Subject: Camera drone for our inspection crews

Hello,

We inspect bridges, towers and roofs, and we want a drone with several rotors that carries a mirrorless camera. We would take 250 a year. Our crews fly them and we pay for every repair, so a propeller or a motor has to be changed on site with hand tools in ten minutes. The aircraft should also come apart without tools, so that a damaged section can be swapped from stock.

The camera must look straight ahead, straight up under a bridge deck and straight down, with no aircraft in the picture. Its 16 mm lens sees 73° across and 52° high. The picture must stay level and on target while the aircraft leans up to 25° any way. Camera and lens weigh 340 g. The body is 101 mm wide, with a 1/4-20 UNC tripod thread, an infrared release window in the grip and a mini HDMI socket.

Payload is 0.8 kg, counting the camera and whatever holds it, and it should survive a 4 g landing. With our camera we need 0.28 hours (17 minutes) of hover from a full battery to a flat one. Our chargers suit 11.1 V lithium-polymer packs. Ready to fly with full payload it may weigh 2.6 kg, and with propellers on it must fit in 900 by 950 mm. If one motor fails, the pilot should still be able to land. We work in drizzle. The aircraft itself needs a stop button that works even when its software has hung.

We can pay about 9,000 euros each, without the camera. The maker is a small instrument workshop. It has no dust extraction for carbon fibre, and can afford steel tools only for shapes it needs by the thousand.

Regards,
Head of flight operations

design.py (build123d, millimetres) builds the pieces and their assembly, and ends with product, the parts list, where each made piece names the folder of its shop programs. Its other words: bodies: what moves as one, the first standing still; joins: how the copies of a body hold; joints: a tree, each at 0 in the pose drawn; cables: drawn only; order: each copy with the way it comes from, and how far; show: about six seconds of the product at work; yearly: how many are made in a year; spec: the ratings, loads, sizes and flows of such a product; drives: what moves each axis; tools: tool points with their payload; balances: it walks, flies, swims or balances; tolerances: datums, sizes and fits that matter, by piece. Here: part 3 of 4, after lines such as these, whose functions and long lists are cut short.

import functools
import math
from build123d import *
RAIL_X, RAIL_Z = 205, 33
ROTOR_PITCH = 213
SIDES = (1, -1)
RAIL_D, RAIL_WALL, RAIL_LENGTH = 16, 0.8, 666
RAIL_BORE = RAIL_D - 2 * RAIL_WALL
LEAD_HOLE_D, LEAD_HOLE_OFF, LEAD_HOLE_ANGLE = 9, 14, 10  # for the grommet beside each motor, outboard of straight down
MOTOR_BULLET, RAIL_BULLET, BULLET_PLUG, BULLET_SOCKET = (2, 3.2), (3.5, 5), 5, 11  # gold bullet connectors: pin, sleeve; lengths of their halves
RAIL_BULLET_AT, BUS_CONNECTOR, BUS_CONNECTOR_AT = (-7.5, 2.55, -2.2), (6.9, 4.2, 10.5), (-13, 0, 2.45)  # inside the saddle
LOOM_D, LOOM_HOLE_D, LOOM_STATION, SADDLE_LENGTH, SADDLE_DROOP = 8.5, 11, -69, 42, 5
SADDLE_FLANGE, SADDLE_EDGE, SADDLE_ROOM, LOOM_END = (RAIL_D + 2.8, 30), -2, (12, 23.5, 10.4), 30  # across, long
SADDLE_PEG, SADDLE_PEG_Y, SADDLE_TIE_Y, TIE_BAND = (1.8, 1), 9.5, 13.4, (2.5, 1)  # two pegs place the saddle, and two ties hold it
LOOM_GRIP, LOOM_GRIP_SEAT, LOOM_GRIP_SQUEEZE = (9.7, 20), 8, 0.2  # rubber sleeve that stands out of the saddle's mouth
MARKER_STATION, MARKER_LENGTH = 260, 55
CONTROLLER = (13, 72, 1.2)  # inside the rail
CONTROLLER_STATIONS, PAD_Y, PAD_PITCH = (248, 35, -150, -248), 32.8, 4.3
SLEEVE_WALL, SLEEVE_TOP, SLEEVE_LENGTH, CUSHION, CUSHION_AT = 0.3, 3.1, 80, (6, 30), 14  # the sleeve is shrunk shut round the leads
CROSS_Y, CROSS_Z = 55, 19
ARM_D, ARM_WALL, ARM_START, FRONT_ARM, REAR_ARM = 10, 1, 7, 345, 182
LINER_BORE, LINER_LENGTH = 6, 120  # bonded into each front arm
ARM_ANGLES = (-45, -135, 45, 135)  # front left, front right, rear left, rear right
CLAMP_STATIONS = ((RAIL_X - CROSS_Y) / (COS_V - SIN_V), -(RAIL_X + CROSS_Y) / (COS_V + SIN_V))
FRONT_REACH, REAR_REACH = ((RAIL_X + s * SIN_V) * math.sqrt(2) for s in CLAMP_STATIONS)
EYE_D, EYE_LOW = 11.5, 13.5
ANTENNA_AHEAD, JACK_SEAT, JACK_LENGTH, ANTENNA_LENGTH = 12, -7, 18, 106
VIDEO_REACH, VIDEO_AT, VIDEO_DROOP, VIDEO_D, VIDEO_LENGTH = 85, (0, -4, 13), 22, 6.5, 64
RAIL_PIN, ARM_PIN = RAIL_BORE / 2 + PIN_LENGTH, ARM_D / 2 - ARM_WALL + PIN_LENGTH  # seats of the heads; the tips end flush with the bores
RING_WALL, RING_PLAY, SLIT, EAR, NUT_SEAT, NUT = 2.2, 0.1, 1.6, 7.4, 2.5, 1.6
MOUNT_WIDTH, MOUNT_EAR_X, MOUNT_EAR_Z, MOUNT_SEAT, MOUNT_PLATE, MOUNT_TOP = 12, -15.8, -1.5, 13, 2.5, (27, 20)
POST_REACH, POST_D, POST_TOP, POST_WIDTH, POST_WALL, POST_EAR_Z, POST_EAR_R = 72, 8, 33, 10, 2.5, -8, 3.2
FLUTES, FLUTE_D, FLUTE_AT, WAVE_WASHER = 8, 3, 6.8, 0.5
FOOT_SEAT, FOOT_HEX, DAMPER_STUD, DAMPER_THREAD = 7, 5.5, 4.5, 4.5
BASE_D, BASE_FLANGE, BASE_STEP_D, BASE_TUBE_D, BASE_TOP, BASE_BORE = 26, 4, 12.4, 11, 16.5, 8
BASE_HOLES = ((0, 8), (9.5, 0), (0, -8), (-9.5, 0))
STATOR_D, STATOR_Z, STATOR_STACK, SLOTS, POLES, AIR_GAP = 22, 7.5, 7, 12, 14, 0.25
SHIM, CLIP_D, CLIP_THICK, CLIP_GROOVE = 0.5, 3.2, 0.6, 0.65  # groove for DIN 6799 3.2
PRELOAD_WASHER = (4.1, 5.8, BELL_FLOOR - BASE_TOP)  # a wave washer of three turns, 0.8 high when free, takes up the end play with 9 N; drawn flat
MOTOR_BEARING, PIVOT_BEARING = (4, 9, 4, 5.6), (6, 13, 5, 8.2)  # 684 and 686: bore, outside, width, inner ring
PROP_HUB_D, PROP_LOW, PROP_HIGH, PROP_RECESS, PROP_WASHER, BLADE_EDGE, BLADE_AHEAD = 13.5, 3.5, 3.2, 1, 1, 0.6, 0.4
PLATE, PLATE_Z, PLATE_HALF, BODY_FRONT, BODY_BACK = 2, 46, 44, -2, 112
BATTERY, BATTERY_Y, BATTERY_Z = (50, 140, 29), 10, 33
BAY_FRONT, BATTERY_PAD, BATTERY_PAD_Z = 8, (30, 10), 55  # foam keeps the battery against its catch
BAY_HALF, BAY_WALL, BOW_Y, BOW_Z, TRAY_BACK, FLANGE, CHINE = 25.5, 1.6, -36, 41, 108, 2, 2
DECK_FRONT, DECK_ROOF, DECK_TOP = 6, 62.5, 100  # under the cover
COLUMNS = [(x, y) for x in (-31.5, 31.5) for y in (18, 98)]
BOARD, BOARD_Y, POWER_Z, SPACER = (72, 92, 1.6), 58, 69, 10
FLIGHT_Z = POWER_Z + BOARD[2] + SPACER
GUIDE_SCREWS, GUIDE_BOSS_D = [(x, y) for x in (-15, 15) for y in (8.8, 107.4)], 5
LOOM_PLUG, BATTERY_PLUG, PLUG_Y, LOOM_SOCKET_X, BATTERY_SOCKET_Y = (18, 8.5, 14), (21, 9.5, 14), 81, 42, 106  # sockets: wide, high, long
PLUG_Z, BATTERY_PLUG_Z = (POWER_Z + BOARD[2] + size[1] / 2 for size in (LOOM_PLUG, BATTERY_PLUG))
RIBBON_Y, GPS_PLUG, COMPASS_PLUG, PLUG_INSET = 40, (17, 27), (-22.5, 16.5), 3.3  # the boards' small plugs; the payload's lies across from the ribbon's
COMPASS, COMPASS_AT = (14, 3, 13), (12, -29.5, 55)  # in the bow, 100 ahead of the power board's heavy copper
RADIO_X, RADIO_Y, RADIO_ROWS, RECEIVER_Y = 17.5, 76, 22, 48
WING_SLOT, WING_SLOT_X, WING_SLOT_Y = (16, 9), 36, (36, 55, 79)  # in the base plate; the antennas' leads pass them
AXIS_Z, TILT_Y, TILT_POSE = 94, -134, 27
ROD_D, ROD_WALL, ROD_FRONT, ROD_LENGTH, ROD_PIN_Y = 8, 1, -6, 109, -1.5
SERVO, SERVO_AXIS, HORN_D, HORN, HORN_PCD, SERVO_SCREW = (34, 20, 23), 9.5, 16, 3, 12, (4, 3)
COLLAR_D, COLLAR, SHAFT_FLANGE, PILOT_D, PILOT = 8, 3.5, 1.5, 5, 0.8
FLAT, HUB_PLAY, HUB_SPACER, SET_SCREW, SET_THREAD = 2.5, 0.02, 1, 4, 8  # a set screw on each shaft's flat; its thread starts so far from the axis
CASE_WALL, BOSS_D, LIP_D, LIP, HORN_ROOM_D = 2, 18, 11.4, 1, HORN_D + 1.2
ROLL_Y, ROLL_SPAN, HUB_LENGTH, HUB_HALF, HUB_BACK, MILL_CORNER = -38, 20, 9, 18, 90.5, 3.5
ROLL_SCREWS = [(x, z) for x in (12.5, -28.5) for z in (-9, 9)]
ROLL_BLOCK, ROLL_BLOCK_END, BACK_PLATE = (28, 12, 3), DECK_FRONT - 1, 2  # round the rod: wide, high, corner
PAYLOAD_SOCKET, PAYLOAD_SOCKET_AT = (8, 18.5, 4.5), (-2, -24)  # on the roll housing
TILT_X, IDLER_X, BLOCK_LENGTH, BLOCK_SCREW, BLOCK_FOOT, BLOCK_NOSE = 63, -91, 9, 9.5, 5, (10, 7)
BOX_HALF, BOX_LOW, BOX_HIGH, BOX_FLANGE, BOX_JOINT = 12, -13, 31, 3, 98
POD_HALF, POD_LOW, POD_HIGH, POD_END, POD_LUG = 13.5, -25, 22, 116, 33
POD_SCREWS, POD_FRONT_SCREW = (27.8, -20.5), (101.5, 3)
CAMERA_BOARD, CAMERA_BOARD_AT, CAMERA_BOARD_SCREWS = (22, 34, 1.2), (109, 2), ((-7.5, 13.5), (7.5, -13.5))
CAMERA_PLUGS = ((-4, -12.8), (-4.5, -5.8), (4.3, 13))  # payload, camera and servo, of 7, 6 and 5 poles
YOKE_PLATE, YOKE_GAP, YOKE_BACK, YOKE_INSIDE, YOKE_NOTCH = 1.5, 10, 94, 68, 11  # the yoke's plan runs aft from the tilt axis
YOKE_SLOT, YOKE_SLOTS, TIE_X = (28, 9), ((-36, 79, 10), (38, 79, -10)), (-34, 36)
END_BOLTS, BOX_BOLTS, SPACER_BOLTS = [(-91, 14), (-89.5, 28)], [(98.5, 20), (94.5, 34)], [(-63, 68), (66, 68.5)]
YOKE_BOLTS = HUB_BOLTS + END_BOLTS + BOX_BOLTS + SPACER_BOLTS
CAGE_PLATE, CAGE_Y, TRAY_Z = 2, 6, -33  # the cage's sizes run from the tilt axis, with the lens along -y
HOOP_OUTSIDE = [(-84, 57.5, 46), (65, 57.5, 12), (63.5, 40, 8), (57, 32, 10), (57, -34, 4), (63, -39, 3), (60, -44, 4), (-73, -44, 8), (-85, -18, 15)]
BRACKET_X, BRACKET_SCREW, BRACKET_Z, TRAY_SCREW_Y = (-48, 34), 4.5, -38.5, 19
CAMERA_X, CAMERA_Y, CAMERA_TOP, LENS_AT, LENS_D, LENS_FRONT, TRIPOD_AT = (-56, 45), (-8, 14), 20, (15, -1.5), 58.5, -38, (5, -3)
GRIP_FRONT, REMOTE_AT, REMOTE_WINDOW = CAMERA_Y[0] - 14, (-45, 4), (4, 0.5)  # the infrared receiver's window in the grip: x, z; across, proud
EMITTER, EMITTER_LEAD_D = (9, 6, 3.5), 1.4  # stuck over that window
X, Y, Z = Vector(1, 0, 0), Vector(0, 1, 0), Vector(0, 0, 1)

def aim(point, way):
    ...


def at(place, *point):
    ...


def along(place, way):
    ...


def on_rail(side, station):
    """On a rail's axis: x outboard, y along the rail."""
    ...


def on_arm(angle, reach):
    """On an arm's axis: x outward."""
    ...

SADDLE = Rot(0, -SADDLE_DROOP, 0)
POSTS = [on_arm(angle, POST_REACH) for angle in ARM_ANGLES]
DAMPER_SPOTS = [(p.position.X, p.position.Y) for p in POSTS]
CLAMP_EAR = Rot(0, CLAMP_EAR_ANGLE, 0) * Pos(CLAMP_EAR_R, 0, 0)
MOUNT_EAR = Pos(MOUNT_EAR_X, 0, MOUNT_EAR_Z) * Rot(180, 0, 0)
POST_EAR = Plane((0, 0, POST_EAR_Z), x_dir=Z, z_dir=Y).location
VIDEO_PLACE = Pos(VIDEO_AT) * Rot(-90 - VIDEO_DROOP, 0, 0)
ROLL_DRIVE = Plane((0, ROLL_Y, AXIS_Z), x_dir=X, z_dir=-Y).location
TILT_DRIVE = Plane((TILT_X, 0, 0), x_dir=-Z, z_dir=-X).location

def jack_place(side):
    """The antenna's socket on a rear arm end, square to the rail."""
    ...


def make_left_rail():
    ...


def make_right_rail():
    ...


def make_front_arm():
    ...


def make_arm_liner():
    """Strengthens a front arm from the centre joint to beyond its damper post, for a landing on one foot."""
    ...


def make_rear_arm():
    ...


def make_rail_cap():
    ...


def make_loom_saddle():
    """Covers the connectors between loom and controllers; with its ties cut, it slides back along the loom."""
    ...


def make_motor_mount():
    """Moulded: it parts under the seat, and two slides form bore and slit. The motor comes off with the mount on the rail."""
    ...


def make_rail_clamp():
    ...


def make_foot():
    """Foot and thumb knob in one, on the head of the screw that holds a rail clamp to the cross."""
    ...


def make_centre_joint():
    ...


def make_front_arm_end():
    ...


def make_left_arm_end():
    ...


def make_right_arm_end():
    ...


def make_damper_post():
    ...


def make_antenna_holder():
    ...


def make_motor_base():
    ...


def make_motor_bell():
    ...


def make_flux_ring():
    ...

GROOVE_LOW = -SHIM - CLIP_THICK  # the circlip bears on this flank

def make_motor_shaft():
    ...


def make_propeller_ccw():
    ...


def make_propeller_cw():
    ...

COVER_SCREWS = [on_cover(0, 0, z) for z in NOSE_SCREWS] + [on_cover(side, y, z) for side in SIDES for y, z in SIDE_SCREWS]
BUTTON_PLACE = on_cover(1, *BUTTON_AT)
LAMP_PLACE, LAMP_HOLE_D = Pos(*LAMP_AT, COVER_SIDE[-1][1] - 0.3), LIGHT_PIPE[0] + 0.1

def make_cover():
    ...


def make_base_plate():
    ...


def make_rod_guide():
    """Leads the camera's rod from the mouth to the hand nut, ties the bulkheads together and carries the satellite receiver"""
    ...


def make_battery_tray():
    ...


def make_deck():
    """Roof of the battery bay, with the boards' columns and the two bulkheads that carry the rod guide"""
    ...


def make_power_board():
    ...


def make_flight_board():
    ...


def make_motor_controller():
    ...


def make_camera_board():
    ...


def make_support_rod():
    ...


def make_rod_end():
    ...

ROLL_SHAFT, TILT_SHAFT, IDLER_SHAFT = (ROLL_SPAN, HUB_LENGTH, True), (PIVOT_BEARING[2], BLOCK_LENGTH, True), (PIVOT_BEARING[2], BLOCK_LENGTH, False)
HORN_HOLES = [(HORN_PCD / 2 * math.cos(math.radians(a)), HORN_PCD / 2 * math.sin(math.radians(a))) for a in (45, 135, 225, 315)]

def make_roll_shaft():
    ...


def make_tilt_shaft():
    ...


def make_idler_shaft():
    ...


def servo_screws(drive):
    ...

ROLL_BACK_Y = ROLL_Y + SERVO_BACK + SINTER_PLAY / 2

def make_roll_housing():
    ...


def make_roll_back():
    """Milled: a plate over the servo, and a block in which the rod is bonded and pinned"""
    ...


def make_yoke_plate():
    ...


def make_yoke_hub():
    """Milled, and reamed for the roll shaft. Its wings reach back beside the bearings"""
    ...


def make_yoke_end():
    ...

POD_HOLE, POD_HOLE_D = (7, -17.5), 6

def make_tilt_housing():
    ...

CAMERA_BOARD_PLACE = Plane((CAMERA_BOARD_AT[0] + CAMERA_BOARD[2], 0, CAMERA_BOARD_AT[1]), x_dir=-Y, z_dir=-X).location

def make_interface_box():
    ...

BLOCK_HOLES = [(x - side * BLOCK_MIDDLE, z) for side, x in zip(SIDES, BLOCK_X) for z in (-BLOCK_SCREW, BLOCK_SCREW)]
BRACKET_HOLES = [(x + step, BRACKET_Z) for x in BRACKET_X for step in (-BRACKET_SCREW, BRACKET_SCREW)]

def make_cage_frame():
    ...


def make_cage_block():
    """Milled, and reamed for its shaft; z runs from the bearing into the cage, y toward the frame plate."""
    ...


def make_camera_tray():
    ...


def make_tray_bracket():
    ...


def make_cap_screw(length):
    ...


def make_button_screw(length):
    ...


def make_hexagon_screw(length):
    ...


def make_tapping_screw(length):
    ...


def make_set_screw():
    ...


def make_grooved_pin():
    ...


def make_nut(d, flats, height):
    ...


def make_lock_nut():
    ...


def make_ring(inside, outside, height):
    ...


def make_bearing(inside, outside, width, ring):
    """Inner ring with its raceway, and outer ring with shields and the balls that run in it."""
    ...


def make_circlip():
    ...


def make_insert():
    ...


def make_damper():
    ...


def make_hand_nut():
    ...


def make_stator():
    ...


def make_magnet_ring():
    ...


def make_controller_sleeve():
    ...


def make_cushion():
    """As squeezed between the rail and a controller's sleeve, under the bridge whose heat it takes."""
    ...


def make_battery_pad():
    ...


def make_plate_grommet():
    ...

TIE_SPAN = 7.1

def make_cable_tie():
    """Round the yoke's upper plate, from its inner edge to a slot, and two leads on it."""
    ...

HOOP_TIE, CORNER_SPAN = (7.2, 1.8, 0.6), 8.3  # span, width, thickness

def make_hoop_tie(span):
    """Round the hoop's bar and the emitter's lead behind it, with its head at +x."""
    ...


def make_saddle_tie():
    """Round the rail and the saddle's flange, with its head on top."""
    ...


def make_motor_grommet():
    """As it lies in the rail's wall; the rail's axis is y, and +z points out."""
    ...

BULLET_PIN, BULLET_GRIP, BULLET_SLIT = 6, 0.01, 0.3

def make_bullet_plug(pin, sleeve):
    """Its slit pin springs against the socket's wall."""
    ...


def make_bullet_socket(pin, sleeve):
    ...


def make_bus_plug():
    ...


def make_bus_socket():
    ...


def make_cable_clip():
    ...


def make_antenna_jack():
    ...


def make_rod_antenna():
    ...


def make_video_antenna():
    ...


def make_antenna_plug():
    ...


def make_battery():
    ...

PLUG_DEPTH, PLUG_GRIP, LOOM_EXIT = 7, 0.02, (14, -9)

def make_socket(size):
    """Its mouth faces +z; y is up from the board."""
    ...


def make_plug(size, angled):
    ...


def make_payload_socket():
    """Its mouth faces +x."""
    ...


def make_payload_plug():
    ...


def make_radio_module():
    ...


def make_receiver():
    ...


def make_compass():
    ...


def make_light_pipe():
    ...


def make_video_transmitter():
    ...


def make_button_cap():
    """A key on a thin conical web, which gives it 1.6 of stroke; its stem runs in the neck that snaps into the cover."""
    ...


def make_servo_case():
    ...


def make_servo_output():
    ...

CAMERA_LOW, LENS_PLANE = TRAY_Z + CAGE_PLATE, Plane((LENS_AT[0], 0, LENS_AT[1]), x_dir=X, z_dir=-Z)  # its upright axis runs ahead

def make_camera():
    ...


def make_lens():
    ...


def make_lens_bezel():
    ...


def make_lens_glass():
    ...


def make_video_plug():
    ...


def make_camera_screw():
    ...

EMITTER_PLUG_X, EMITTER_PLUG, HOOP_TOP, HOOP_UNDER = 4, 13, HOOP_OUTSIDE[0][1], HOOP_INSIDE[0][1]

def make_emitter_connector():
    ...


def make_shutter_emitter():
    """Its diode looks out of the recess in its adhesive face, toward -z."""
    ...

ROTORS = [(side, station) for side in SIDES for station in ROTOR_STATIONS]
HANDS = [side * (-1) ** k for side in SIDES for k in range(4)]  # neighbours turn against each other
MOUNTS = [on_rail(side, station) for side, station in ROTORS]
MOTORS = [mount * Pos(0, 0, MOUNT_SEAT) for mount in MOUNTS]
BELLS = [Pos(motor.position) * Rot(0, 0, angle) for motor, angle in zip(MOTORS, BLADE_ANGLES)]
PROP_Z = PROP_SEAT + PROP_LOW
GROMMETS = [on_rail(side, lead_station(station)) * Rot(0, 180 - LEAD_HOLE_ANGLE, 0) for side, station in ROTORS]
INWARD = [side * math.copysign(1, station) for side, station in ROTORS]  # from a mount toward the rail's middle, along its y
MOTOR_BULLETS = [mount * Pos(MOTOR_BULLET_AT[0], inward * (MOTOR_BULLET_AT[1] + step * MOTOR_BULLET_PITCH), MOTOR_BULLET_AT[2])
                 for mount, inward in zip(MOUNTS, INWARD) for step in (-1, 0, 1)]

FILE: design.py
SADDLES = [on_rail(side, LOOM_STATION) * SADDLE for side in SIDES]
# Plus has its socket on the loom and minus its plug, so the two cannot be crossed.
RAIL_BULLETS = [saddle * aim((RAIL_BULLET_AT[0] - half, pole * RAIL_BULLET_AT[1], RAIL_BULLET_AT[2]), -pole * X)
                for saddle in SADDLES for pole, half in ((-1, BULLET_PLUG), (1, BULLET_SOCKET))]
BUS_PLUGS = [saddle * Pos(BUS_CONNECTOR_AT) for saddle in SADDLES]
# A controller's +y end, with the motor's pads, points at its motor.
CONTROLLERS = [on_rail(side, spot) * Rot(0, 0, 0 if side * (spot - station) > 0 else 180) for (side, station), spot in zip(ROTORS, CONTROLLER_STATIONS * 2)]
CAPS = [on_rail(side, 0) * aim((0, end * RAIL_LENGTH / 2, 0), end * Y) for side in SIDES for end in SIDES]
CLAMPS = [on_rail(side, station) for station in CLAMP_STATIONS for side in SIDES]
ARM_ENDS = [on_arm(angle, reach) for angle, reach in zip(ARM_ANGLES, (FRONT_REACH, FRONT_REACH, REAR_REACH, REAR_REACH))]
JACKS = [end * jack_place(side) for end, side in zip(ARM_ENDS[2:], SIDES)]
HOLDER = Pos(on_arm(ARM_ANGLES[3], VIDEO_REACH).position)
LOOM_SOCKETS = [Plane((side * LOOM_SOCKET_X, PLUG_Y, PLUG_Z), x_dir=side * Y, z_dir=side * X).location for side in SIDES]
BATTERY_SOCKET = Plane((0, BATTERY_SOCKET_Y, BATTERY_PLUG_Z), x_dir=-X, z_dir=Y).location
RADIOS = [Pos(side * RADIO_X, RADIO_Y, FLIGHT_Z + BOARD[2]) for side in SIDES]
TRANSMITTER = Pos(0, DECK_FRONT, PLATE_Z + PLATE + 8)
YOKE = Pos(0, TILT_Y, AXIS_Z)
CAGE = YOKE * Rot(TILT_POSE, 0, 0)
DRIVES = [ROLL_DRIVE, YOKE * TILT_DRIVE]
SHAFTS = [ROLL_DRIVE * Rot(0, 0, 90), CAGE * Plane((TILT_X, 0, 0), x_dir=Z, z_dir=-X).location, CAGE * Plane((IDLER_X, 0, 0), x_dir=-Z, z_dir=X).location]
PIVOT_BEARINGS = [ROLL_DRIVE, ROLL_DRIVE * Pos(0, 0, ROLL_SPAN - PIVOT_BEARING[2]), SHAFTS[1], SHAFTS[2]]
SHAFT_ENDS = [shaft * Pos(0, 0, span + hub) for shaft, (span, hub, _) in zip(SHAFTS, (ROLL_SHAFT, TILT_SHAFT, IDLER_SHAFT))]
SET_SCREWS = [shaft * aim((0, -FLAT - SET_SCREW, span + (hub + HUB_SPACER) / 2), -Y) for shaft, (span, hub, _) in zip(SHAFTS, (ROLL_SHAFT, TILT_SHAFT, IDLER_SHAFT))]
PINS = [mount * aim((0, 0, -RAIL_PIN), -Z) for mount in MOUNTS] + [clamp * Pos(0, 0, RAIL_PIN) for clamp in CLAMPS] + [post * aim((0, ARM_PIN, 0), Y) for post in POSTS]
PINS += [Pos(0, ROD_PIN_Y, AXIS_Z + ROLL_BLOCK[1] / 2)]
FRAME_FRONT = CAGE * Plane((0, CAGE_Y + CAGE_PLATE, 0), x_dir=X, z_dir=-Y).location
DECK_SCREWS = [aim((x, y, PLATE_Z - FLANGE), -Z) for x, y in COLUMNS] + [aim((x, ROLL_BACK_Y + BACK_PLATE, AXIS_Z + z), Y) for x, z in ROLL_SCREWS]
DECK_SCREWS += [YOKE * aim((BOX_JOINT + 3.5, 0, POD_SCREWS[0]), X), YOKE * aim((BOX_JOINT - BOX_FLANGE, 0, POD_SCREWS[1]), -X)]
BOW_R = HOOP_OUTSIDE[0][2]
HOOP_TIES = [CAGE * Pos(HOOP_OUTSIDE[0][0] + BOW_R, CAGE_Y + CAGE_PLATE / 2, HOOP_TOP - BOW_R) * Rot(0, -angle, 0) * Pos(BOW_R - HOOP_TIE[0] / 2 + 0.05, 0, 0) * Rot(0, head, 0)
             for angle, head in ((120, 0), (92, 180))]
HOOP_TIES += [CAGE * Pos(EMITTER_PLUG_X - EMITTER_PLUG / 2 - 3, CAGE_Y + CAGE_PLATE / 2, (HOOP_TOP + HOOP_UNDER) / 2) * Rot(0, 90, 0)]
CORNER_TIE = CAGE * Pos(-76.7, CAGE_Y + CAGE_PLATE / 2, -26.2) * Rot(0, -25, 0)
EMITTER_PLACE = CAGE * Plane((REMOTE_AT[0], GRIP_FRONT, REMOTE_AT[1]), x_dir=X, z_dir=-Y).location
BLOCK_SCREWS = [CAGE * aim((x, CAGE_Y + CAGE_PLATE, z), Y) for x, z in BLOCK_HOLES]
CAGE_SCREWS = [CAGE * aim((x, CAGE_Y, z), -Y) for x, z in BRACKET_HOLES]
CAGE_SCREWS += [CAGE * Pos(x, TRAY_SCREW_Y, CAMERA_LOW) for x in BRACKET_X]
EARS = [mount * MOUNT_EAR for mount in MOUNTS] + [clamp * CLAMP_EAR for clamp in CLAMPS] + [post * POST_EAR for post in POSTS]
SERVO_SCREWS = servo_screws(DRIVES[0]) + servo_screws(DRIVES[1])[:1]
CLIP = YOKE * Pos(POD_FRONT_SCREW[0], BAY_WALL - POD_HALF, POD_FRONT_SCREW[1])
YOKE_TOP = YOKE_GAP / 2 + YOKE_PLATE
PAYLOAD_JACK = Pos(*PAYLOAD_SOCKET_AT, AXIS_Z + SERVO[1] / 2 + CASE_WALL)
LEAD_SLOTS = [(WING_SLOT_X, WING_SLOT_Y[1]), (-WING_SLOT_X, WING_SLOT_Y[1]), (-WING_SLOT_X, WING_SLOT_Y[2])]

if __name__ == "__main__":
    motor_base, motor_bell, flux_ring, motor_shaft = make_motor_base(), make_motor_bell(), make_flux_ring(), make_motor_shaft()
    stator, magnet_ring, circlip, shim = make_stator(), make_magnet_ring(), make_circlip(), make_ring(MOTOR_BEARING[0] + 0.1, MOTOR_BEARING[3], SHIM)
    motor_inner, motor_outer = make_bearing(*MOTOR_BEARING)
    pivot_inner, pivot_outer = make_bearing(*PIVOT_BEARING)
    motor_mount, controller, sleeve, motor_grommet = make_motor_mount(), make_motor_controller(), make_controller_sleeve(), make_motor_grommet()
    motor_socket, motor_plug, rail_socket, rail_plug = (make(*size) for size in (MOTOR_BULLET, RAIL_BULLET) for make in (make_bullet_socket, make_bullet_plug))
    bus_socket, bus_plug, saddle_tie, preload_washer = make_bus_socket(), make_bus_plug(), make_saddle_tie(), make_ring(*PRELOAD_WASHER)

    rail_cap, rail_clamp, saddle, foot, marker = make_rail_cap(), make_rail_clamp(), make_loom_saddle(), make_foot(), make_ring(RAIL_D + 0.04, RAIL_D + 0.6, MARKER_LENGTH)
    front_arm, rear_arm, front_end, post, damper = make_front_arm(), make_rear_arm(), make_front_arm_end(), make_damper_post(), make_damper()
    arm_liner = make_arm_liner()
    jack, antenna, socket, loom_plug, radio = make_antenna_jack(), make_rod_antenna(), make_socket(LOOM_PLUG), make_plug(LOOM_PLUG, True), make_radio_module()
    servo_case, servo_output, yoke_plate, block, bracket = make_servo_case(), make_servo_output(), make_yoke_plate(), make_cage_block(), make_tray_bracket()
    short_cap, cap_screw, long_cap, button_screw = make_cap_screw(4), make_cap_screw(8), make_cap_screw(16), make_button_screw(8)
    short_tapping, tapping, long_tapping = make_tapping_screw(6.5), make_tapping_screw(9.5), make_tapping_screw(19)
    nut, prop_nut, prop_washer, washer = make_nut(2, 4, NUT), make_lock_nut(), make_ring(5.3, 10, PROP_WASHER), make_ring(3.2, 9, 0.8)
    motor_screw, foot_screw, foot_washer, set_screw, pin = make_button_screw(6), make_hexagon_screw(16), make_ring(3.2, 7, WAVE_WASHER), make_set_screw(), make_grooved_pin()
    cushion, plate_grommet, cable_tie, hoop_tie = make_cushion(), make_plate_grommet(), make_cable_tie(), make_hoop_tie(HOOP_TIE[0])
    insert, spacer, side_screw, loom_grip = make_insert(), make_ring(2.4, 5, SPACER), make_cap_screw(5), make_ring(LOOM_D, *LOOM_GRIP)
    bearing_heights = (0, BASE_TOP - MOTOR_BEARING[2])
    assembly = Compound(children=[
        Pos(0, CROSS_Y, CROSS_Z) * Rot(0, 0, ARM_ANGLES[2]) * make_centre_joint(),  # Centre joint-1
        *[on_arm(angle, ARM_START) * arm_liner for angle in ARM_ANGLES[:2]],  # Arm liner
        *[on_arm(angle, ARM_START) * front_arm for angle in ARM_ANGLES[:2]],  # Front arm
        *[on_arm(angle, ARM_START) * rear_arm for angle in ARM_ANGLES[2:]],  # Rear arm
        *[place * front_end for place in ARM_ENDS[:2]],  # Front arm end
        ARM_ENDS[2] * make_left_arm_end(),  # Left arm end-1
        ARM_ENDS[3] * make_right_arm_end(),  # Right arm end-1
        *[place * jack for place in JACKS],  # Antenna jack
        *[place * Pos(0, 0, JACK_LENGTH) * antenna for place in JACKS],  # Rod antenna
        HOLDER * make_antenna_holder(),  # Antenna holder-1
        HOLDER * VIDEO_PLACE * make_video_antenna(),  # Video antenna-1
        HOLDER * VIDEO_PLACE * make_antenna_plug(),  # Antenna plug-1
        *[place * post for place in POSTS],  # Damper post
        *[Pos(x, y, POST_TOP) * insert for x, y in DAMPER_SPOTS],  # Post insert
        *[Pos(x, y, POST_TOP) * damper for x, y in DAMPER_SPOTS],  # Damper
        *[Pos(x, y, PLATE_Z + PLATE) * motor_screw for x, y in DAMPER_SPOTS],  # Damper screw
        on_rail(1, 0) * make_left_rail(),  # Left rail-1
        on_rail(-1, 0) * make_right_rail(),  # Right rail-1
        *[place * rail_cap for place in CAPS],  # Rail cap
        *[place * rail_clamp for place in CLAMPS],  # Rail clamp
        *[place * aim((0, 0, CROSS_Z - RAIL_Z), -Z) * insert for place in CLAMPS],  # Clamp insert
        *[place * Pos(0, 0, -RAIL_Z) * foot for place in CLAMPS],  # Foot
        *[place * Pos(0, 0, FOOT_SEAT - RAIL_Z) * Rot(180, 0, 0) * foot_screw for place in CLAMPS],  # Foot screw
        *[place * Pos(0, 0, EYE_LOW - WAVE_WASHER - RAIL_Z) * foot_washer for place in CLAMPS],  # Foot washer
        *[on_rail(side, MARKER_STATION) * aim((0, -MARKER_LENGTH / 2, 0), Y) * marker for side in SIDES],  # Marker sleeve
        *[place * saddle for place in SADDLES],  # Loom saddle
        *[place * aim((LOOM_GRIP_SEAT - SADDLE_LENGTH, 0, 0), -X) * loom_grip for place in SADDLES],  # Loom grommet
        *[place * Pos(0, end * SADDLE_TIE_Y, 0) * saddle_tie for place in SADDLES for end in SIDES],  # Saddle tie
        *[place * rail_socket for place in RAIL_BULLETS],  # Rail socket
        *[place * rail_plug for place in RAIL_BULLETS],  # Rail plug
        *[place * bus_socket for place in BUS_PLUGS],  # Bus socket
        *[place * bus_plug for place in BUS_PLUGS],  # Bus plug
        *[place * motor_grommet for place in GROMMETS],  # Motor grommet
        *[place * motor_socket for place in MOTOR_BULLETS],  # Motor socket
        *[place * motor_plug for place in MOTOR_BULLETS],  # Motor plug
        *[place * Pos(0, 0, -CONTROLLER[2] / 2) * controller for place in CONTROLLERS],  # Motor controller
        *[place * sleeve for place in CONTROLLERS],  # Controller sleeve
        *[place * Pos(0, CUSHION_AT, 0) * cushion for place in CONTROLLERS],  # Controller cushion
        *[place * motor_mount for place in MOUNTS],  # Motor mount
        *[place * Pos(0, 0, EAR / 2) * cap_screw for place in EARS],  # Clamp screw
        *[place * Pos(0, 0, -NUT_SEAT - NUT) * nut for place in EARS],  # Clamp nut
        *[place * pin for place in PINS],  # Grooved pin
        *[place * aim((x, y, -MOUNT_PLATE), -Z) * motor_screw for place in MOTORS for x, y in BASE_HOLES[1::2]],  # Motor screw
        *[place * motor_base for place in MOTORS],  # Motor base
        *[place * stator for place in MOTORS],  # Motor stator
        *[place * Pos(0, 0, z) * motor_outer for place in MOTORS for z in bearing_heights],  # Motor bearing outer
        *[place * Pos(0, 0, z) * motor_inner for place in MOTORS for z in bearing_heights],  # Motor bearing inner
        *[place * motor_shaft for place in BELLS],  # Motor shaft
        *[place * motor_bell for place in BELLS],  # Motor bell
        *[place * flux_ring for place in BELLS],  # Flux ring
        *[place * magnet_ring for place in BELLS],  # Motor rotor magnets
        *[place * Pos(0, 0, BASE_TOP) * preload_washer for place in BELLS],  # Preload washer
        *[place * Pos(0, 0, -SHIM) * shim for place in BELLS],  # Shaft shim
        *[place * Pos(0, 0, GROOVE_LOW) * circlip for place in BELLS],  # Circlip
        *[place * Pos(0, 0, PROP_Z) * make_propeller_ccw() for place, hand in zip(BELLS, HANDS) if hand > 0],  # Propeller CCW
        *[place * Pos(0, 0, PROP_Z) * make_propeller_cw() for place, hand in zip(BELLS, HANDS) if hand < 0],  # Propeller CW
        *[place * Pos(0, 0, PROP_Z + PROP_HIGH - PROP_RECESS) * prop_washer for place in BELLS],  # Hub washer
        *[place * Pos(0, 0, PROP_Z + PROP_HIGH - PROP_RECESS + PROP_WASHER) * prop_nut for place in BELLS],  # Hub nut
        Pos(0, 0, PLATE_Z) * make_base_plate(),  # Base plate-1
        *[Pos(x, y, PLATE_Z) * plate_grommet for x, y in LEAD_SLOTS],  # Plate grommet
        make_battery_tray(),  # Battery tray-1
        make_deck(),  # Deck-1
        make_rod_guide(),  # Rod guide-1
        make_cover(),  # Cover-1
        Pos(0, BATTERY_Y, BATTERY_Z) * make_battery(),  # Battery-1
        Pos(0, BAY_FRONT, BATTERY_PAD_Z) * make_battery_pad(),  # Battery pad-1
        Pos(0, BOARD_Y, POWER_Z) * make_power_board(),  # Power board-1
        Pos(0, BOARD_Y, FLIGHT_Z) * make_flight_board(),  # Flight board-1
        *[Pos(x, y, POWER_Z + BOARD[2]) * spacer for x, y in COLUMNS],  # Board spacer
        *[Pos(x, y, FLIGHT_Z + BOARD[2]) * long_tapping for x, y in COLUMNS],  # Board screw
        *[place * socket for place in LOOM_SOCKETS],  # Loom socket
        *[place * loom_plug for place in LOOM_SOCKETS],  # Loom plug
        BATTERY_SOCKET * make_socket(BATTERY_PLUG),  # Battery socket-1
        BATTERY_SOCKET * make_plug(BATTERY_PLUG, False),  # Battery plug-1
        *[place * radio for place in RADIOS],  # Radio module
        Pos(0, RECEIVER_Y, DECK_TOP) * make_receiver(),  # Satellite receiver-1
        Pos(COMPASS_AT) * make_compass(),  # Compass-1
        LAMP_PLACE * make_light_pipe(),  # Light pipe-1
        TRANSMITTER * make_video_transmitter(),  # Video transmitter-1
        BUTTON_PLACE * make_button_cap(),  # Button cap-1
        *[place * short_tapping for place in COVER_SCREWS],  # Cover screw
        *[Pos(x, y, DECK_TOP) * long_tapping for x, y in GUIDE_SCREWS],  # Guide screw
        *[place * tapping for place in DECK_SCREWS],  # Housing screw
        Pos(0, ROD_FRONT, AXIS_Z) * Rot(0, 0, 90) * make_support_rod(),  # Support rod-1
        aim((0, ROD_FRONT + ROD_LENGTH, AXIS_Z), Y) * make_rod_end(),  # Rod end-1
        aim((0, BODY_BACK, AXIS_Z), Y) * make_ring(4.3, 9, WAVE_WASHER),  # Wave washer-1
        aim((0, BODY_BACK + WAVE_WASHER, AXIS_Z), Y) * make_hand_nut(),  # Hand nut-1
        make_roll_housing(),  # Roll housing-1
        make_roll_back(),  # Roll back-1
        PAYLOAD_JACK * make_payload_socket(),  # Payload socket-1
        PAYLOAD_JACK * make_payload_plug(),  # Payload plug-1
        *[place * servo_case for place in DRIVES],  # Servo case
        *[place * servo_output for place in SHAFTS[:2]],  # Servo output
        *[place * side_screw for place in SERVO_SCREWS],  # Servo screw
        *[place * Pos(x, y, -COLLAR) * short_cap for place in SHAFTS[:2] for x, y in HORN_HOLES],  # Horn screw
        SHAFTS[0] * make_roll_shaft(),  # Roll shaft-1
        SHAFTS[1] * make_tilt_shaft(),  # Tilt shaft-1
        SHAFTS[2] * make_idler_shaft(),  # Idler shaft-1
        *[place * pivot_outer for place in PIVOT_BEARINGS],  # Pivot bearing outer
        *[place * pivot_inner for place in PIVOT_BEARINGS],  # Pivot bearing inner
        ROLL_DRIVE * Pos(0, 0, PIVOT_BEARING[2]) * make_ring(6.1, COLLAR_D, ROLL_SPAN - 2 * PIVOT_BEARING[2]),  # Bearing spacer-1
        ROLL_DRIVE * Pos(0, 0, ROLL_SPAN) * make_ring(6.1, COLLAR_D, HUB_SPACER),  # Hub spacer-1
        *[place * washer for place in SHAFT_ENDS],  # Shaft washer
        *[place * Pos(0, 0, 0.8) * button_screw for place in SHAFT_ENDS],  # Shaft screw
        *[place * set_screw for place in SET_SCREWS],  # Set screw
        *[YOKE * Pos(0, 0, z) * yoke_plate for z in (-YOKE_TOP, YOKE_GAP / 2)],  # Yoke plate
        YOKE * make_yoke_hub(),  # Yoke hub-1
        YOKE * make_yoke_end(),  # Yoke end-1
        *[YOKE * Pos(x, y, -YOKE_GAP / 2) * spacer for x, y in SPACER_BOLTS],  # Yoke spacer
        *[YOKE * aim((x, y, -YOKE_TOP), -Z) * long_cap for x, y in YOKE_BOLTS],  # Yoke screw
        *[YOKE * Pos(x, y, YOKE_TOP) * nut for x, y in YOKE_BOLTS],  # Yoke nut
        *[YOKE * Pos(x, YOKE_INSIDE, YOKE_GAP / 2) * cable_tie for x in TIE_X],  # Cable tie
        YOKE * make_tilt_housing(),  # Tilt housing-1
        YOKE * make_interface_box(),  # Interface box-1
        CLIP * make_cable_clip(),  # Cable clip-1
        CLIP * aim((0, -BAY_WALL, 0), -Y) * short_tapping,  # Clip screw-1
        YOKE * CAMERA_BOARD_PLACE * make_camera_board(),  # Camera board-1
        *[YOKE * CAMERA_BOARD_PLACE * Pos(x, y, CAMERA_BOARD[2]) * short_tapping for x, y in CAMERA_BOARD_SCREWS],  # Camera board screw
        FRAME_FRONT * make_cage_frame(),  # Cage frame-1
        *[place * Pos(0, 0, PIVOT_BEARING[2]) * block for place in SHAFTS[1:]],  # Cage block
        *[CAGE * Pos(x, 0, 0) * bracket for x in BRACKET_X],  # Tray bracket
        CAGE * Pos(0, 0, TRAY_Z) * make_camera_tray(),  # Camera tray-1
        *[place * cap_screw for place in BLOCK_SCREWS],  # Block screw
        *[place * short_tapping for place in CAGE_SCREWS],  # Cage screw
        CAGE * Pos(EMITTER_PLUG_X, 0, 0) * make_emitter_connector(),  # Emitter connector-1
        EMITTER_PLACE * make_shutter_emitter(),  # Shutter emitter-1
        *[place * hoop_tie for place in HOOP_TIES],  # Hoop tie
        CORNER_TIE * make_hoop_tie(CORNER_SPAN),  # Corner tie-1
        CAGE * make_camera(),  # Camera-1
        CAGE * make_lens(),  # Lens-1
        CAGE * make_lens_bezel(),  # Lens bezel-1
        CAGE * make_lens_glass(),  # Lens glass-1
        CAGE * make_video_plug(),  # Video plug-1
        CAGE * aim((*TRIPOD_AT, TRAY_Z), -Z) * make_camera_screw(),  # Camera screw-1
    ])


# The product

def copies(name, first, last=None):
    return [f"{name}-{k}" for k in range(first, (last or first) + 1)]


def pair(name, k):
    """The two copies that belong to motor or drive k."""
    return copies(name, 2 * k - 1, 2 * k)


def put(names, way=None, travel=30):
    names = [names] if isinstance(names, str) else names
    return {"put": names, "from": list(way), "travel": travel} if way is not None else {"put": names}


def made(name, material, finish, **more):
    return {name: {"folder": name.lower().replace(" ", "_"), "material": material, "finish": finish, **more}}


def bought(name, what, finish=None, grams=None, **more):
    return {name: {"bought": what, **({"finish": finish} if finish else {}), **({"grams": grams} if grams else {}), **more}}


def thread(male, d, pitch, start, end):
    return {"male": male, "d": d, "pitch": pitch, "from": list(start), "to": list(end)}


def cable(d, finish, *points):
    """points: (body, point), with a direction where the neighbours don't give it."""
    spots = [Vector(p[1]) for p in points]
    ways = [Vector(p[2]) if len(p) > 2 else (spots[min(k + 1, len(spots) - 1)] - spots[k]).normalized() + (spots[k] - spots[max(k - 1, 0)]).normalized()
            if 0 < k < len(spots) - 1 else spots[min(k + 1, len(spots) - 1)] - spots[max(k - 1, 0)] for k, p in enumerate(points)]
    return {"d": d, "finish": finish, "through": [[p[0], [round(v, 2) for v in spot], [round(v, 3) for v in way.normalized()]] for p, spot, way in zip(points, spots, ways)]}


def run(body, place, *points):
    """Cable points in a place's own coordinates: x, y, z, and a direction if one is given."""
    return [(body, at(place, *p[:3]), *(along(place, way) for way in p[3:])) for p in points]


MOTOR_NUMBERS = range(1, len(ROTORS) + 1)
RAILS = ["Left rail-1", "Right rail-1"]
ARMS = copies("Front arm", 1, 2) + copies("Rear arm", 1, 2)
ARM_END_NAMES = copies("Front arm end", 1, 2) + ["Left arm end-1", "Right arm end-1"]
PROPELLERS = [f"Propeller {'CCW' if hand > 0 else 'CW'}-{HANDS[:k].count(hand)}" for k, hand in enumerate(HANDS, 1)]
SHAFT_NAMES = ["Roll shaft-1", "Tilt shaft-1", "Idler shaft-1"]
CAMERA_PARTS = ["Camera-1", "Lens-1", "Lens bezel-1", "Lens glass-1"]
WORLD = Location()


def bearing(kind, k):
    return [f"{kind} bearing outer-{k}", f"{kind} bearing inner-{k}"]


def clamp_steps(k):
    return [put(f"Grooved pin-{k}", along(PINS[k - 1], Z), 6), put(f"Clamp nut-{k}", along(EARS[k - 1], -Z), 3), put(f"Clamp screw-{k}", along(EARS[k - 1], Z), 9)]


def motor_steps(k):
    """Each finished bell is balanced to G 6.3 with putty between its magnets. Only the bearings' outer rings are pressed, and the shaft goes in by hand."""
    rotor = [put(f"Motor bell-{k}"), put(f"Motor shaft-{k}", -Z), put(f"Flux ring-{k}", -Z), put(f"Motor rotor magnets-{k}", -Z), put(f"Preload washer-{k}", -Z)]
    motor = [put(f"Motor base-{k}"), put(bearing("Motor", 2 * k - 1), -Z), put(bearing("Motor", 2 * k), Z), put(f"Motor stator-{k}", Z), put(f"@bell {k}", Z),
             put(f"Shaft shim-{k}", -Z), put(f"Circlip-{k}", along(BELLS[k - 1], -X)), put(f"Motor mount-{k}", -Z), put(pair("Motor screw", k), -Z)]
    return [{"group": f"bell {k}", "steps": rotor}, {"group": f"motor {k}", "steps": motor},
            {"group": f"controller {k}", "steps": [put(f"Motor controller-{k}"), put(f"Controller sleeve-{k}", along(CONTROLLERS[k - 1], Y), 90),
                                                   put(f"Controller cushion-{k}", -Z)]}]


def rail_steps(n):
    """The four controllers are wired into one strip, tested, and drawn in from the front; their connectors are hooked out through the rail's holes.
    The strip comes out the same way once grommets, saddle and front cap are off. The rest slides on from the nearer end, the innermost first."""
    side, first = SIDES[n - 1], 4 * n - 3
    ahead, far = along(on_rail(side, 0), -side * Y), RAIL_LENGTH / 2
    steps = [put(RAILS[n - 1])]
    steps += [put(f"@controller {first + k}", ahead, far - CONTROLLER_STATIONS[k] + SLEEVE_LENGTH) for k in (3, 2, 1, 0)]
    steps += [put(f"@motor {first + 1}", ahead, far), put(f"@clamp {n}", ahead, far), put(f"Marker sleeve-{n}", ahead, far), put(f"@motor {first}", ahead, far),
              put(f"@motor {first + 2}", -ahead, far), put(f"@clamp {n + 2}", -ahead, far), put(f"@motor {first + 3}", -ahead, far)]
    steps += [step for k in (*range(first, first + 4), 8 + n, 10 + n) for step in clamp_steps(k)]
    steps += [put(copies("Motor grommet", first, first + 3), along(GROMMETS[first - 1], Z), 10)]
    steps += [put(name, -Z, 20) for half in ("Motor plug", "Motor socket") for name in copies(half, 12 * n - 11, 12 * n)]
    inboard = along(SADDLES[n - 1], -X)
    steps += [put(name, inboard) for name in (f"Rail plug-{2 * n - 1}", *pair("Rail socket", n), f"Rail plug-{2 * n}", f"Bus plug-{n}", f"Bus socket-{n}")]
    steps += [put(f"Loom saddle-{n}", inboard), put(f"Loom grommet-{n}", inboard), {"put": pair("Saddle tie", n), "in_place": "tied"}]
    steps += [put(f"Rail cap-{k}", along(CAPS[k - 1], Z)) for k in (2 * n - 1, 2 * n)]
    return {"group": f"rail {n}", "steps": steps}


def servo_steps(k):
    way = along(DRIVES[k - 1], Z)
    return {"group": f"servo {k}", "steps": [put([f"Servo case-{k}", f"Servo output-{k}"]), put(SHAFT_NAMES[k - 1], way), put(copies("Horn screw", 4 * k - 3, 4 * k), way)]}


def screws(name, places, first=1, travel=12):
    return [put(f"{name}-{k}", along(place, Z), travel) for k, place in enumerate(places, first)]


def shaft_end_steps(k):
    return [put(f"{name}-{k}", along(SHAFTS[k - 1], Z), 10) for name in ("Shaft washer", "Shaft screw")] + [put(f"Set screw-{k}", along(SET_SCREWS[k - 1], Z), 16)]


ARM_WAYS = [along(post, X) for post in POSTS]
cross_steps = [put("Centre joint-1"), *[put(f"@arm {k}", way) for k, way in enumerate(ARM_WAYS, 1)]]  # bonded in a flat jig that holds posts and eyes upright
cross_steps += [put("Antenna holder-1", ARM_WAYS[3], REAR_ARM), *[put(name, way) for name, way in zip(ARM_END_NAMES, ARM_WAYS)], *screws("Antenna jack", JACKS),
                put("Video antenna-1", along(VIDEO_PLACE, Z)), put(copies("Post insert", 1, 4), Z, 10), put(copies("Damper", 1, 4), Z, 10)]
body_steps = [put("Base plate-1"), put(copies("Plate grommet", 1, 3), Z), put("Deck-1", Z), put("Battery pad-1", -Z), put("Battery tray-1", -Z),
              put(copies("Housing screw", 1, 4), -Z), put("Compass-1", Z), put("Video transmitter-1", Z),
              put("@power board", Z, 50), put(copies("Board spacer", 1, 4), Z), put("@flight board", Z), put(copies("Board screw", 1, 4), Z),
              put("Rod guide-1", -Y, BODY_BACK), put(copies("Guide screw", 1, 4), Z), put("Satellite receiver-1", Z)]
roll_steps = [put("Roll housing-1"), put(bearing("Pivot", 1), Y, 50), put("Bearing spacer-1", -Y), put(bearing("Pivot", 2), -Y), put("@servo 1", Y, 60),
              *screws("Servo screw", SERVO_SCREWS[:2]), put("Roll back-1", Y), put(copies("Housing screw", 5, 8), Y), put("Support rod-1", Y), put(f"Grooved pin-{len(PINS)}", Z, 6),
              put("Rod end-1", Y), put("Payload socket-1", Z), put("Hub spacer-1", -Y), put("Yoke hub-1", -Y), *shaft_end_steps(1)]
cage_steps = [put("Cage frame-1"), put(copies("Cage block", 1, 2), along(CAGE, -Y)), put(copies("Tray bracket", 1, 2), along(CAGE, Y)), *screws("Block screw", BLOCK_SCREWS),
              *screws("Cage screw", CAGE_SCREWS[:4]), put("Camera tray-1", along(CAGE, Y), 50), *screws("Cage screw", CAGE_SCREWS[4:], 5), put("Emitter connector-1", along(CAGE, Y)),
              {"put": [*copies("Hoop tie", 1, len(HOOP_TIES)), "Corner tie-1"], "in_place": "tied"}]
yoke_steps = [put("Yoke plate-1"), put("@roll drive", Z), put(["Yoke end-1", "Tilt housing-1", *copies("Yoke spacer", 1, 2)], Z), put("Yoke plate-2", Z),
              put(copies("Yoke screw", 1, len(YOKE_BOLTS)), -Z), put(copies("Yoke nut", 1, len(YOKE_BOLTS)), Z),
              put(bearing("Pivot", 3), -X), put(bearing("Pivot", 4), X),
              put("@cage", -Y, 80), put("@servo 2", X, 60), *screws("Servo screw", SERVO_SCREWS[2:], 3), put("Idler shaft-1", -X), *shaft_end_steps(2), *shaft_end_steps(3),
              put("@interface", X), *screws("Housing screw", DECK_SCREWS[8:], 9), {"put": copies("Cable tie", 1, 2), "in_place": "tied"}]
order = [
    *[step for k in MOTOR_NUMBERS for step in motor_steps(k)],
    *[{"group": f"clamp {k}", "steps": [put(f"Rail clamp-{k}"), put(f"Clamp insert-{k}", -Z)]} for k in range(1, 5)],
    *[{"group": f"foot {k}", "steps": [put(f"Foot-{k}"), put(f"Foot screw-{k}", -Z), put(f"Foot washer-{k}", Z)]} for k in range(1, 5)],
    *[{"group": f"arm {k}", "steps": [put(ARMS[k - 1]), *[put(f"Arm liner-{k}", -way, LINER_LENGTH)] * (k < 3), put(f"Damper post-{k}", -way, POST_REACH), *clamp_steps(12 + k)]} for k, way in enumerate(ARM_WAYS, 1)],
    rail_steps(1), rail_steps(2),
    {"group": "power board", "steps": [put("Power board-1"), put([*copies("Loom socket", 1, 2), "Battery socket-1"], Z)]},
    {"group": "flight board", "steps": [put("Flight board-1"), put(copies("Radio module", 1, 2), Z)]},
    {"group": "body", "steps": body_steps},
    servo_steps(1), servo_steps(2),
    {"group": "roll drive", "steps": roll_steps},
    {"group": "cage", "steps": cage_steps},
    {"group": "interface", "steps": [put("Interface box-1"), put("Camera board-1", -X), put(copies("Camera board screw", 1, 2), -X),
                                     put("Cable clip-1", -X), put("Clip screw-1", -Y)]},
    {"group": "camera mount", "steps": yoke_steps},
    *cross_steps,
    put("@body", Z), put(copies("Damper screw", 1, 4), Z), put("Antenna plug-1", along(VIDEO_PLACE, -Z), 8),
    put("Cover-1", Z, 70), *screws("Cover screw", COVER_SCREWS), put("Button cap-1", along(BUTTON_PLACE, Z)),
    put("Light pipe-1", Z),
    put("@rail 1", Z), put("@rail 2", Z), *[put(f"@foot {k}", -Z) for k in range(1, 5)], *screws("Loom plug", LOOM_SOCKETS, travel=20), *screws("Rod antenna", JACKS),
    put("@camera mount", -Y, 130), put("Wave washer-1", Y), put("Hand nut-1", Y), put("Payload plug-1", X),
    {"group": "camera", "steps": [put(CAMERA_PARTS), put("Video plug-1", X)]},
    put("@camera", along(CAGE, -Y), 60), put("Camera screw-1", along(CAGE, -Z), 10), put("Shutter emitter-1", along(CAGE, -Y)),
    put("Battery-1", Y, 130), put("Battery plug-1", Y),
    put(PROPELLERS, Z), put(copies("Hub washer", 1, 8), Z), put(copies("Hub nut", 1, 8), Z),
]

# Glue is epoxy, heat-cured in the motors, or the piece's own adhesive. Screws in metal take thread locker.
joins = []
for k in MOTOR_NUMBERS:
    rail = RAILS[(k - 1) // 4]
    joins += [[f"Motor mount-{k}", rail, "clamp"], [f"Motor grommet-{k}", rail, "snap"], [f"Grooved pin-{k}", f"Motor mount-{k}", "press"],
              [f"Controller cushion-{k}", rail, "press"],  # the soft pad wedges the controller in, and slides on its film
              [f"Controller cushion-{k}", f"Controller sleeve-{k}", "glue"],
              [f"Controller sleeve-{k}", f"Motor controller-{k}", "glue"], [f"Motor stator-{k}", f"Motor base-{k}", "glue"],
              [f"Motor shaft-{k}", f"Motor bell-{k}", "press"], [f"Flux ring-{k}", f"Motor bell-{k}", "glue"],
              [f"Motor rotor magnets-{k}", f"Flux ring-{k}", "glue"], [f"Circlip-{k}", f"Motor shaft-{k}", "snap"]]
    joins += [[name, f"Motor base-{k}", "press"] for name in pair("Motor bearing outer", k)]
for k in range(1, 5):
    joins += [[ARMS[k - 1], "Centre joint-1", "glue"], [ARM_END_NAMES[k - 1], ARMS[k - 1], "glue"], [f"Damper post-{k}", ARMS[k - 1], "clamp"],
              [f"Rail clamp-{k}", RAILS[(k - 1) % 2], "clamp"], [f"Rail cap-{k}", RAILS[(k - 1) // 2], "press"], [f"Foot screw-{k}", f"Foot-{k}", "glue"],
              [f"Grooved pin-{8 + k}", f"Rail clamp-{k}", "press"], [f"Grooved pin-{12 + k}", f"Damper post-{k}", "press"],
              [f"Clamp insert-{k}", f"Rail clamp-{k}", "press"], [f"Post insert-{k}", f"Damper post-{k}", "press"]]  # the knurled inserts are melted in
for k in (1, 2):
    joins += [[f"Arm liner-{k}", ARMS[k - 1], "glue"], [f"Marker sleeve-{k}", RAILS[k - 1], "glue"], [f"Loom grommet-{k}", f"Loom saddle-{k}", "press"], [f"Antenna jack-{k}", ARM_END_NAMES[k + 1], "glue"],
              [f"Loom socket-{k}", "Power board-1", "solder"], [f"Radio module-{k}", "Flight board-1", "solder"], [f"Cable tie-{k}", "Yoke plate-2", "tie"]]
    joins += [[tie, held, "tie"] for tie in pair("Saddle tie", k) for held in (RAILS[k - 1], f"Loom saddle-{k}")]
joins += [[tie, "Cage frame-1", "tie"] for tie in (*copies("Hoop tie", 1, len(HOOP_TIES)), "Corner tie-1")]
joins += [[f"Plate grommet-{k}", "Base plate-1", "snap"] for k in (1, 2, 3)]
# Plugs hold by their sprung contacts or a latch, and come out by hand
joins += [[plug, socket, "press"] for plug, socket in (("Loom plug-1", "Loom socket-1"), ("Loom plug-2", "Loom socket-2"), ("Battery plug-1", "Battery socket-1"),
                                                       ("Payload plug-1", "Payload socket-1"), ("Video plug-1", "Camera-1"), ("Antenna plug-1", "Video antenna-1"))]
joins += [[f"{kind} plug-{k}", f"{kind} socket-{k}", "press"] for kind, places in (("Motor", MOTOR_BULLETS), ("Rail", RAIL_BULLETS), ("Bus", BUS_PLUGS))
          for k in range(1, len(places) + 1)]

joins += [[f"Pivot bearing outer-{k}", seat, "press"] for k, seat in enumerate(("Roll housing-1", "Roll housing-1", "Tilt housing-1", "Yoke end-1"), 1)]
joins += [["Antenna holder-1", "Rear arm-2", "glue"], ["Video antenna-1", "Antenna holder-1", "glue"], ["Battery socket-1", "Power board-1", "solder"],
          ["Battery pad-1", "Deck-1", "glue"], ["Battery-1", "Battery tray-1", "snap"], ["Satellite receiver-1", "Rod guide-1", "glue"],
          ["Video transmitter-1", "Deck-1", "glue"], ["Button cap-1", "Cover-1", "snap"], ["Support rod-1", "Roll back-1", "glue"], ["Rod end-1", "Support rod-1", "glue"],
          ["Compass-1", "Battery tray-1", "glue"], ["Light pipe-1", "Cover-1", "glue"], ["Shutter emitter-1", "Camera-1", "glue"],
          ["Emitter connector-1", "Cage frame-1", "glue"], ["Payload socket-1", "Roll housing-1", "glue"], [f"Grooved pin-{len(PINS)}", "Roll back-1", "press"]]
joins += [[name, "Lens-1", "glue"] for name in ("Lens bezel-1", "Lens glass-1")]  # the lens is bought whole, with these screwed in

bodies = {"frame": ["Centre joint-1"]}
for k in MOTOR_NUMBERS:
    bodies[f"rotor {k}"] = [f"{name}-{k}" for name in ("Motor bell", "Motor shaft", "Flux ring", "Motor rotor magnets", "Preload washer", "Shaft shim", "Circlip", "Hub washer", "Hub nut")]
    bodies[f"rotor {k}"] += [PROPELLERS[k - 1], *pair("Motor bearing inner", k)]
bodies["yoke"] = ["Yoke hub-1", "Yoke end-1", "Tilt housing-1", "Interface box-1", "Camera board-1", "Cable clip-1", "Clip screw-1",
                  "Roll shaft-1", "Bearing spacer-1", "Hub spacer-1", "Set screw-1", "Servo output-1", "Servo case-2", *copies("Cable tie", 1, 2),
                  "Shaft washer-1", "Shaft screw-1", *copies("Yoke plate", 1, 2), *copies("Yoke spacer", 1, 2), *copies("Yoke screw", 1, len(YOKE_BOLTS)),
                  *copies("Yoke nut", 1, len(YOKE_BOLTS)), *copies("Horn screw", 1, 4), "Servo screw-3", *copies("Housing screw", 9, 10),
                  *copies("Camera board screw", 1, 2), *copies("Pivot bearing inner", 1, 2), *copies("Pivot bearing outer", 3, 4)]
bodies["cage"] = ["Cage frame-1", "Camera tray-1", "Tilt shaft-1", "Idler shaft-1", "Servo output-2", "Shutter emitter-1", "Video plug-1", "Camera screw-1", *CAMERA_PARTS,
                  *copies("Cage block", 1, 2), *copies("Tray bracket", 1, 2), *copies("Cage screw", 1, len(CAGE_SCREWS)), *copies("Horn screw", 5, 8),
                  "Emitter connector-1", "Corner tie-1", *copies("Hoop tie", 1, len(HOOP_TIES)),
                  *copies("Block screw", 1, len(BLOCK_SCREWS)), *copies("Set screw", 2, 3), *copies("Shaft washer", 2, 3), *copies("Shaft screw", 2, 3), *copies("Pivot bearing inner", 3, 4)]

BLACK, BLUE, RED = "black rubber", "#1c2c5e plastic", "#b02018 plastic"
FLIGHT_TOP, POWER_TOP, LEAD_Z, LANE_Z = FLIGHT_Z + BOARD[2], POWER_Z + BOARD[2], 1.7, 4.2  # leads in a sleeve, and over it
RIBBON_X, FRONT_PLUG_Y = PLUG_INSET - BOARD[0] / 2, BOARD_Y - BOARD[1] / 2 + PLUG_INSET


def camera_plug(k, sense, aside=0):
    """A cable point in a plug of the camera board; sense 1 leaves it."""
    return run("yoke", YOKE * CAMERA_BOARD_PLACE, (CAMERA_PLUGS[k][0] + aside, CAMERA_PLUGS[k][1], CAMERA_BOARD[2] + 2, sense * Z))


def motor_leads(k):
    """Three phases: out through a notch of the base to their connectors; then under the rail, in at the grommet and on to the controller."""
    inward, board, leads = INWARD[k], CONTROLLERS[k], []
    for step, bullet in zip((-1, 0, 1), MOTOR_BULLETS[3 * k:]):
        fan, pad_x, across = 1.05 * step, PAD_PITCH * step, 0.55 if step else -1.1
        leads.append(cable(1.9, BLACK, *run("frame", MOUNTS[k], (6 - fan, inward * (6 + fan), MOUNT_SEAT + STATOR_Z - 1.8, (0.4, 0.4 * inward, -1)),
                                             (9.8 - fan, inward * (10.2 + 2 * fan), MOUNT_SEAT + 1.5)), *run("frame", bullet, (0, 0, BULLET_PLUG, -Z), (0, 0, 1, -Z))))
        leads.append(cable(1.9, BLACK, *run("frame", bullet, (0, 0, -BULLET_PIN - 1, -Z), (0, 0, -BULLET_SOCKET, -Z)),
                           *run("frame", MOUNTS[k], (6.5, inward * (LEAD_HOLE_OFF - 0.5 + 2.1 * step), -12.4, -X)),
                           *run("frame", GROMMETS[k], (across, inward * step, RAIL_D / 2 + 1, -Z), (across, inward * step, RAIL_BORE / 2 - 1.5, -Z)),
                           *run("frame", board, (0.8 * pad_x, SLEEVE_LENGTH / 2 + 6, LEAD_Z, -Y), (pad_x, PAD_Y + 4, LEAD_Z, -Y), (pad_x, PAD_Y, CONTROLLER[2] / 2, (0, -1, -1)))))
    return leads


def rail_leads(k):
    """A controller's own plus, minus and signal lead, from the connectors in the saddle. An outer one's pass over the inner one."""
    (side, station), board = ROTORS[k], CONTROLLERS[k]
    outer, ahead, half = abs(station) > ROTOR_PITCH, math.copysign(1, station), SLEEVE_LENGTH / 2
    way, start, inner = along(on_rail(side, 0), -ahead * side * Y), on_rail(side, LOOM_STATION), CONTROLLER_STATIONS[1 if ahead > 0 else 2]
    turned = (board.position - start.position).dot(along(board, Y)) < 0  # its motor is the nearer end, so the leads turn back behind it
    leads = []
    for pole, d, colour in ((-1, 1.9, RED), (1, 1.9, BLACK), (0, 1.3, "grey plastic")):
        lane = along(board, X) * pole * (2 if outer else -3.9 if turned else 3.9) + Z * (LANE_Z + (1.4 if outer and not pole else 0))
        passing = [LOOM_STATION + 17 * ahead] + [inner + ahead * (half + 3)] * (outer or turned)
        connector = (RAIL_BULLET_AT[0], pole * RAIL_BULLET_AT[1], RAIL_BULLET_AT[2]) if pole else BUS_CONNECTOR_AT
        points = [*run("frame", SADDLES[k // 4], (*connector, X)), *[("frame", on_rail(side, s).position + lane, way) for s in passing]]
        if turned:
            points += run("frame", board, (0 if pole else 3, -half - 11, 0.5 - 2.5 * pole, (pole, 0, -0.6 - (not pole))))
        leads.append(cable(d, colour, *points, *run("frame", board, (PAD_PITCH * pole, -half - 2, LEAD_Z, Y), (PAD_PITCH * pole, -PAD_Y - 4, LEAD_Z, Y),
                                                     (PAD_PITCH * pole, -PAD_Y, CONTROLLER[2] / 2, (0, 1, -1)))))
    return leads


def loom(n):
    side = SIDES[n]
    return cable(LOOM_D, BLACK, *run("frame", LOOM_SOCKETS[n], (0, LOOM_EXIT[1], LOOM_EXIT[0], -Y)), ("frame", (side * 58, 79, 47)), ("frame", (side * 72, 72, 30)),
                 ("frame", (side * 100, 60, 26)), *run("frame", SADDLES[n], (LOOM_GRIP_SEAT - LOOM_GRIP[1] - SADDLE_LENGTH, 0, 0, X), (-LOOM_END, 0, 0, X)))


def loom_cores(n):
    """From the end of the loom's sheath to its three connectors."""
    x, y, z = RAIL_BULLET_AT
    back = x - BULLET_PLUG - BULLET_SOCKET
    return [cable(d, colour, *run("frame", SADDLES[n], (-LOOM_END, 0.8 * across, 0.8 * up, X), (back, across, up, X)))
            for d, colour, across, up in ((3.4, RED, -y, z), (3.4, BLACK, y, z), (2, "grey plastic", 0, BUS_CONNECTOR_AT[2]))]


def antenna_lead(n):
    """From a radio, down through the base plate, in at the centre joint and along the opposite rear arm."""
    side, x, y, low = -SIDES[n], WING_SLOT_X, WING_SLOT_Y[1], SIDES[n] * 0.9
    arm = run("frame", on_arm(ARM_ANGLES[2 + n], 0), (-6, 0, 9.5, (1, 0, -0.1)), (-0.6, 0, 4.5, (0.1, 0, -1)), (3.8, 0, 0, X), (ARM_START + REAR_ARM, 0, 0, X))
    return cable(1.4, BLACK, ("frame", (side * RADIO_X, RADIO_Y - 13, FLIGHT_TOP + 4), -Y), ("frame", (side * 29, y + 4 + low, FLIGHT_TOP + 6)),
                 ("frame", (side * 39, y + 5, FLIGHT_Z), -Z), ("frame", (side * (x + 2), y + 2, PLATE_Z + 8)), ("frame", (side * x, y, PLATE_Z - 2)),
                 ("frame", (side * 31, y - 3, 32)), ("frame", (side * 20, y - 9, 28.5)), *arm, *run("frame", JACKS[n], (0, 0, -6, Z)))


def payload_lead(step):
    """A loop across the roll axis, then along the yoke into the side box."""
    tied = [(x, YOKE_INSIDE + TIE_SPAN / 2 - step, YOKE_TOP + 1, X) for x in TIE_X]
    return cable(2, BLUE, *run("frame", PAYLOAD_JACK, (-PAYLOAD_SOCKET[0] / 2, step, 2.2, -X), (-30, step, 2.2, -X), (-52 - step, step - 6, 0)),
                 *run("yoke", YOKE, (-56 - step, 85, 11), tied[0], (-16, 74 - step, 11.5, X), (16, 74 - step, 11.5, X), tied[1], (55, 66 - step, 9), (72 - step, 50, 6),
                      (76 - step, 32, -8), (83 - step, 13 - step, -17), (BOX_JOINT - BOX_FLANGE, POD_HOLE[0] - step, POD_HOLE[1] - 1, X)), *camera_plug(0, -1, step))


def emitter_lead():
    """Tied behind the hoop and down its side, then up the camera's flank and round the grip."""
    behind = (0, (CAGE_PLATE + EMITTER_LEAD_D) / 2, 0)
    y, flank = CAGE_Y + CAGE_PLATE + EMITTER_LEAD_D / 2, CAMERA_X[0] - EMITTER_LEAD_D / 2 - 0.1
    return cable(EMITTER_LEAD_D, BLACK, *run("cage", CAGE, (EMITTER_PLUG_X - EMITTER_PLUG / 2, y, (HOOP_TOP + HOOP_UNDER) / 2, -X)),
                 *[point for tie in HOOP_TIES[::-1] for point in run("cage", tie, behind)], *run("cage", CAGE, (-75, y, 32), (-77.8, y, 10, -Z), (-78, y, -12, -Z)),
                 *run("cage", CORNER_TIE, (*behind, -Z)), *run("cage", CAGE, (-66, y, -35, X), (-58, y - 1, -27), (flank, -2, -14), (flank, GRIP_FRONT + 8, -1), (-55, GRIP_FRONT + 1, 3)),
                 *run("cage", EMITTER_PLACE, (-EMITTER[0] / 2, 0, 1.2, X)))
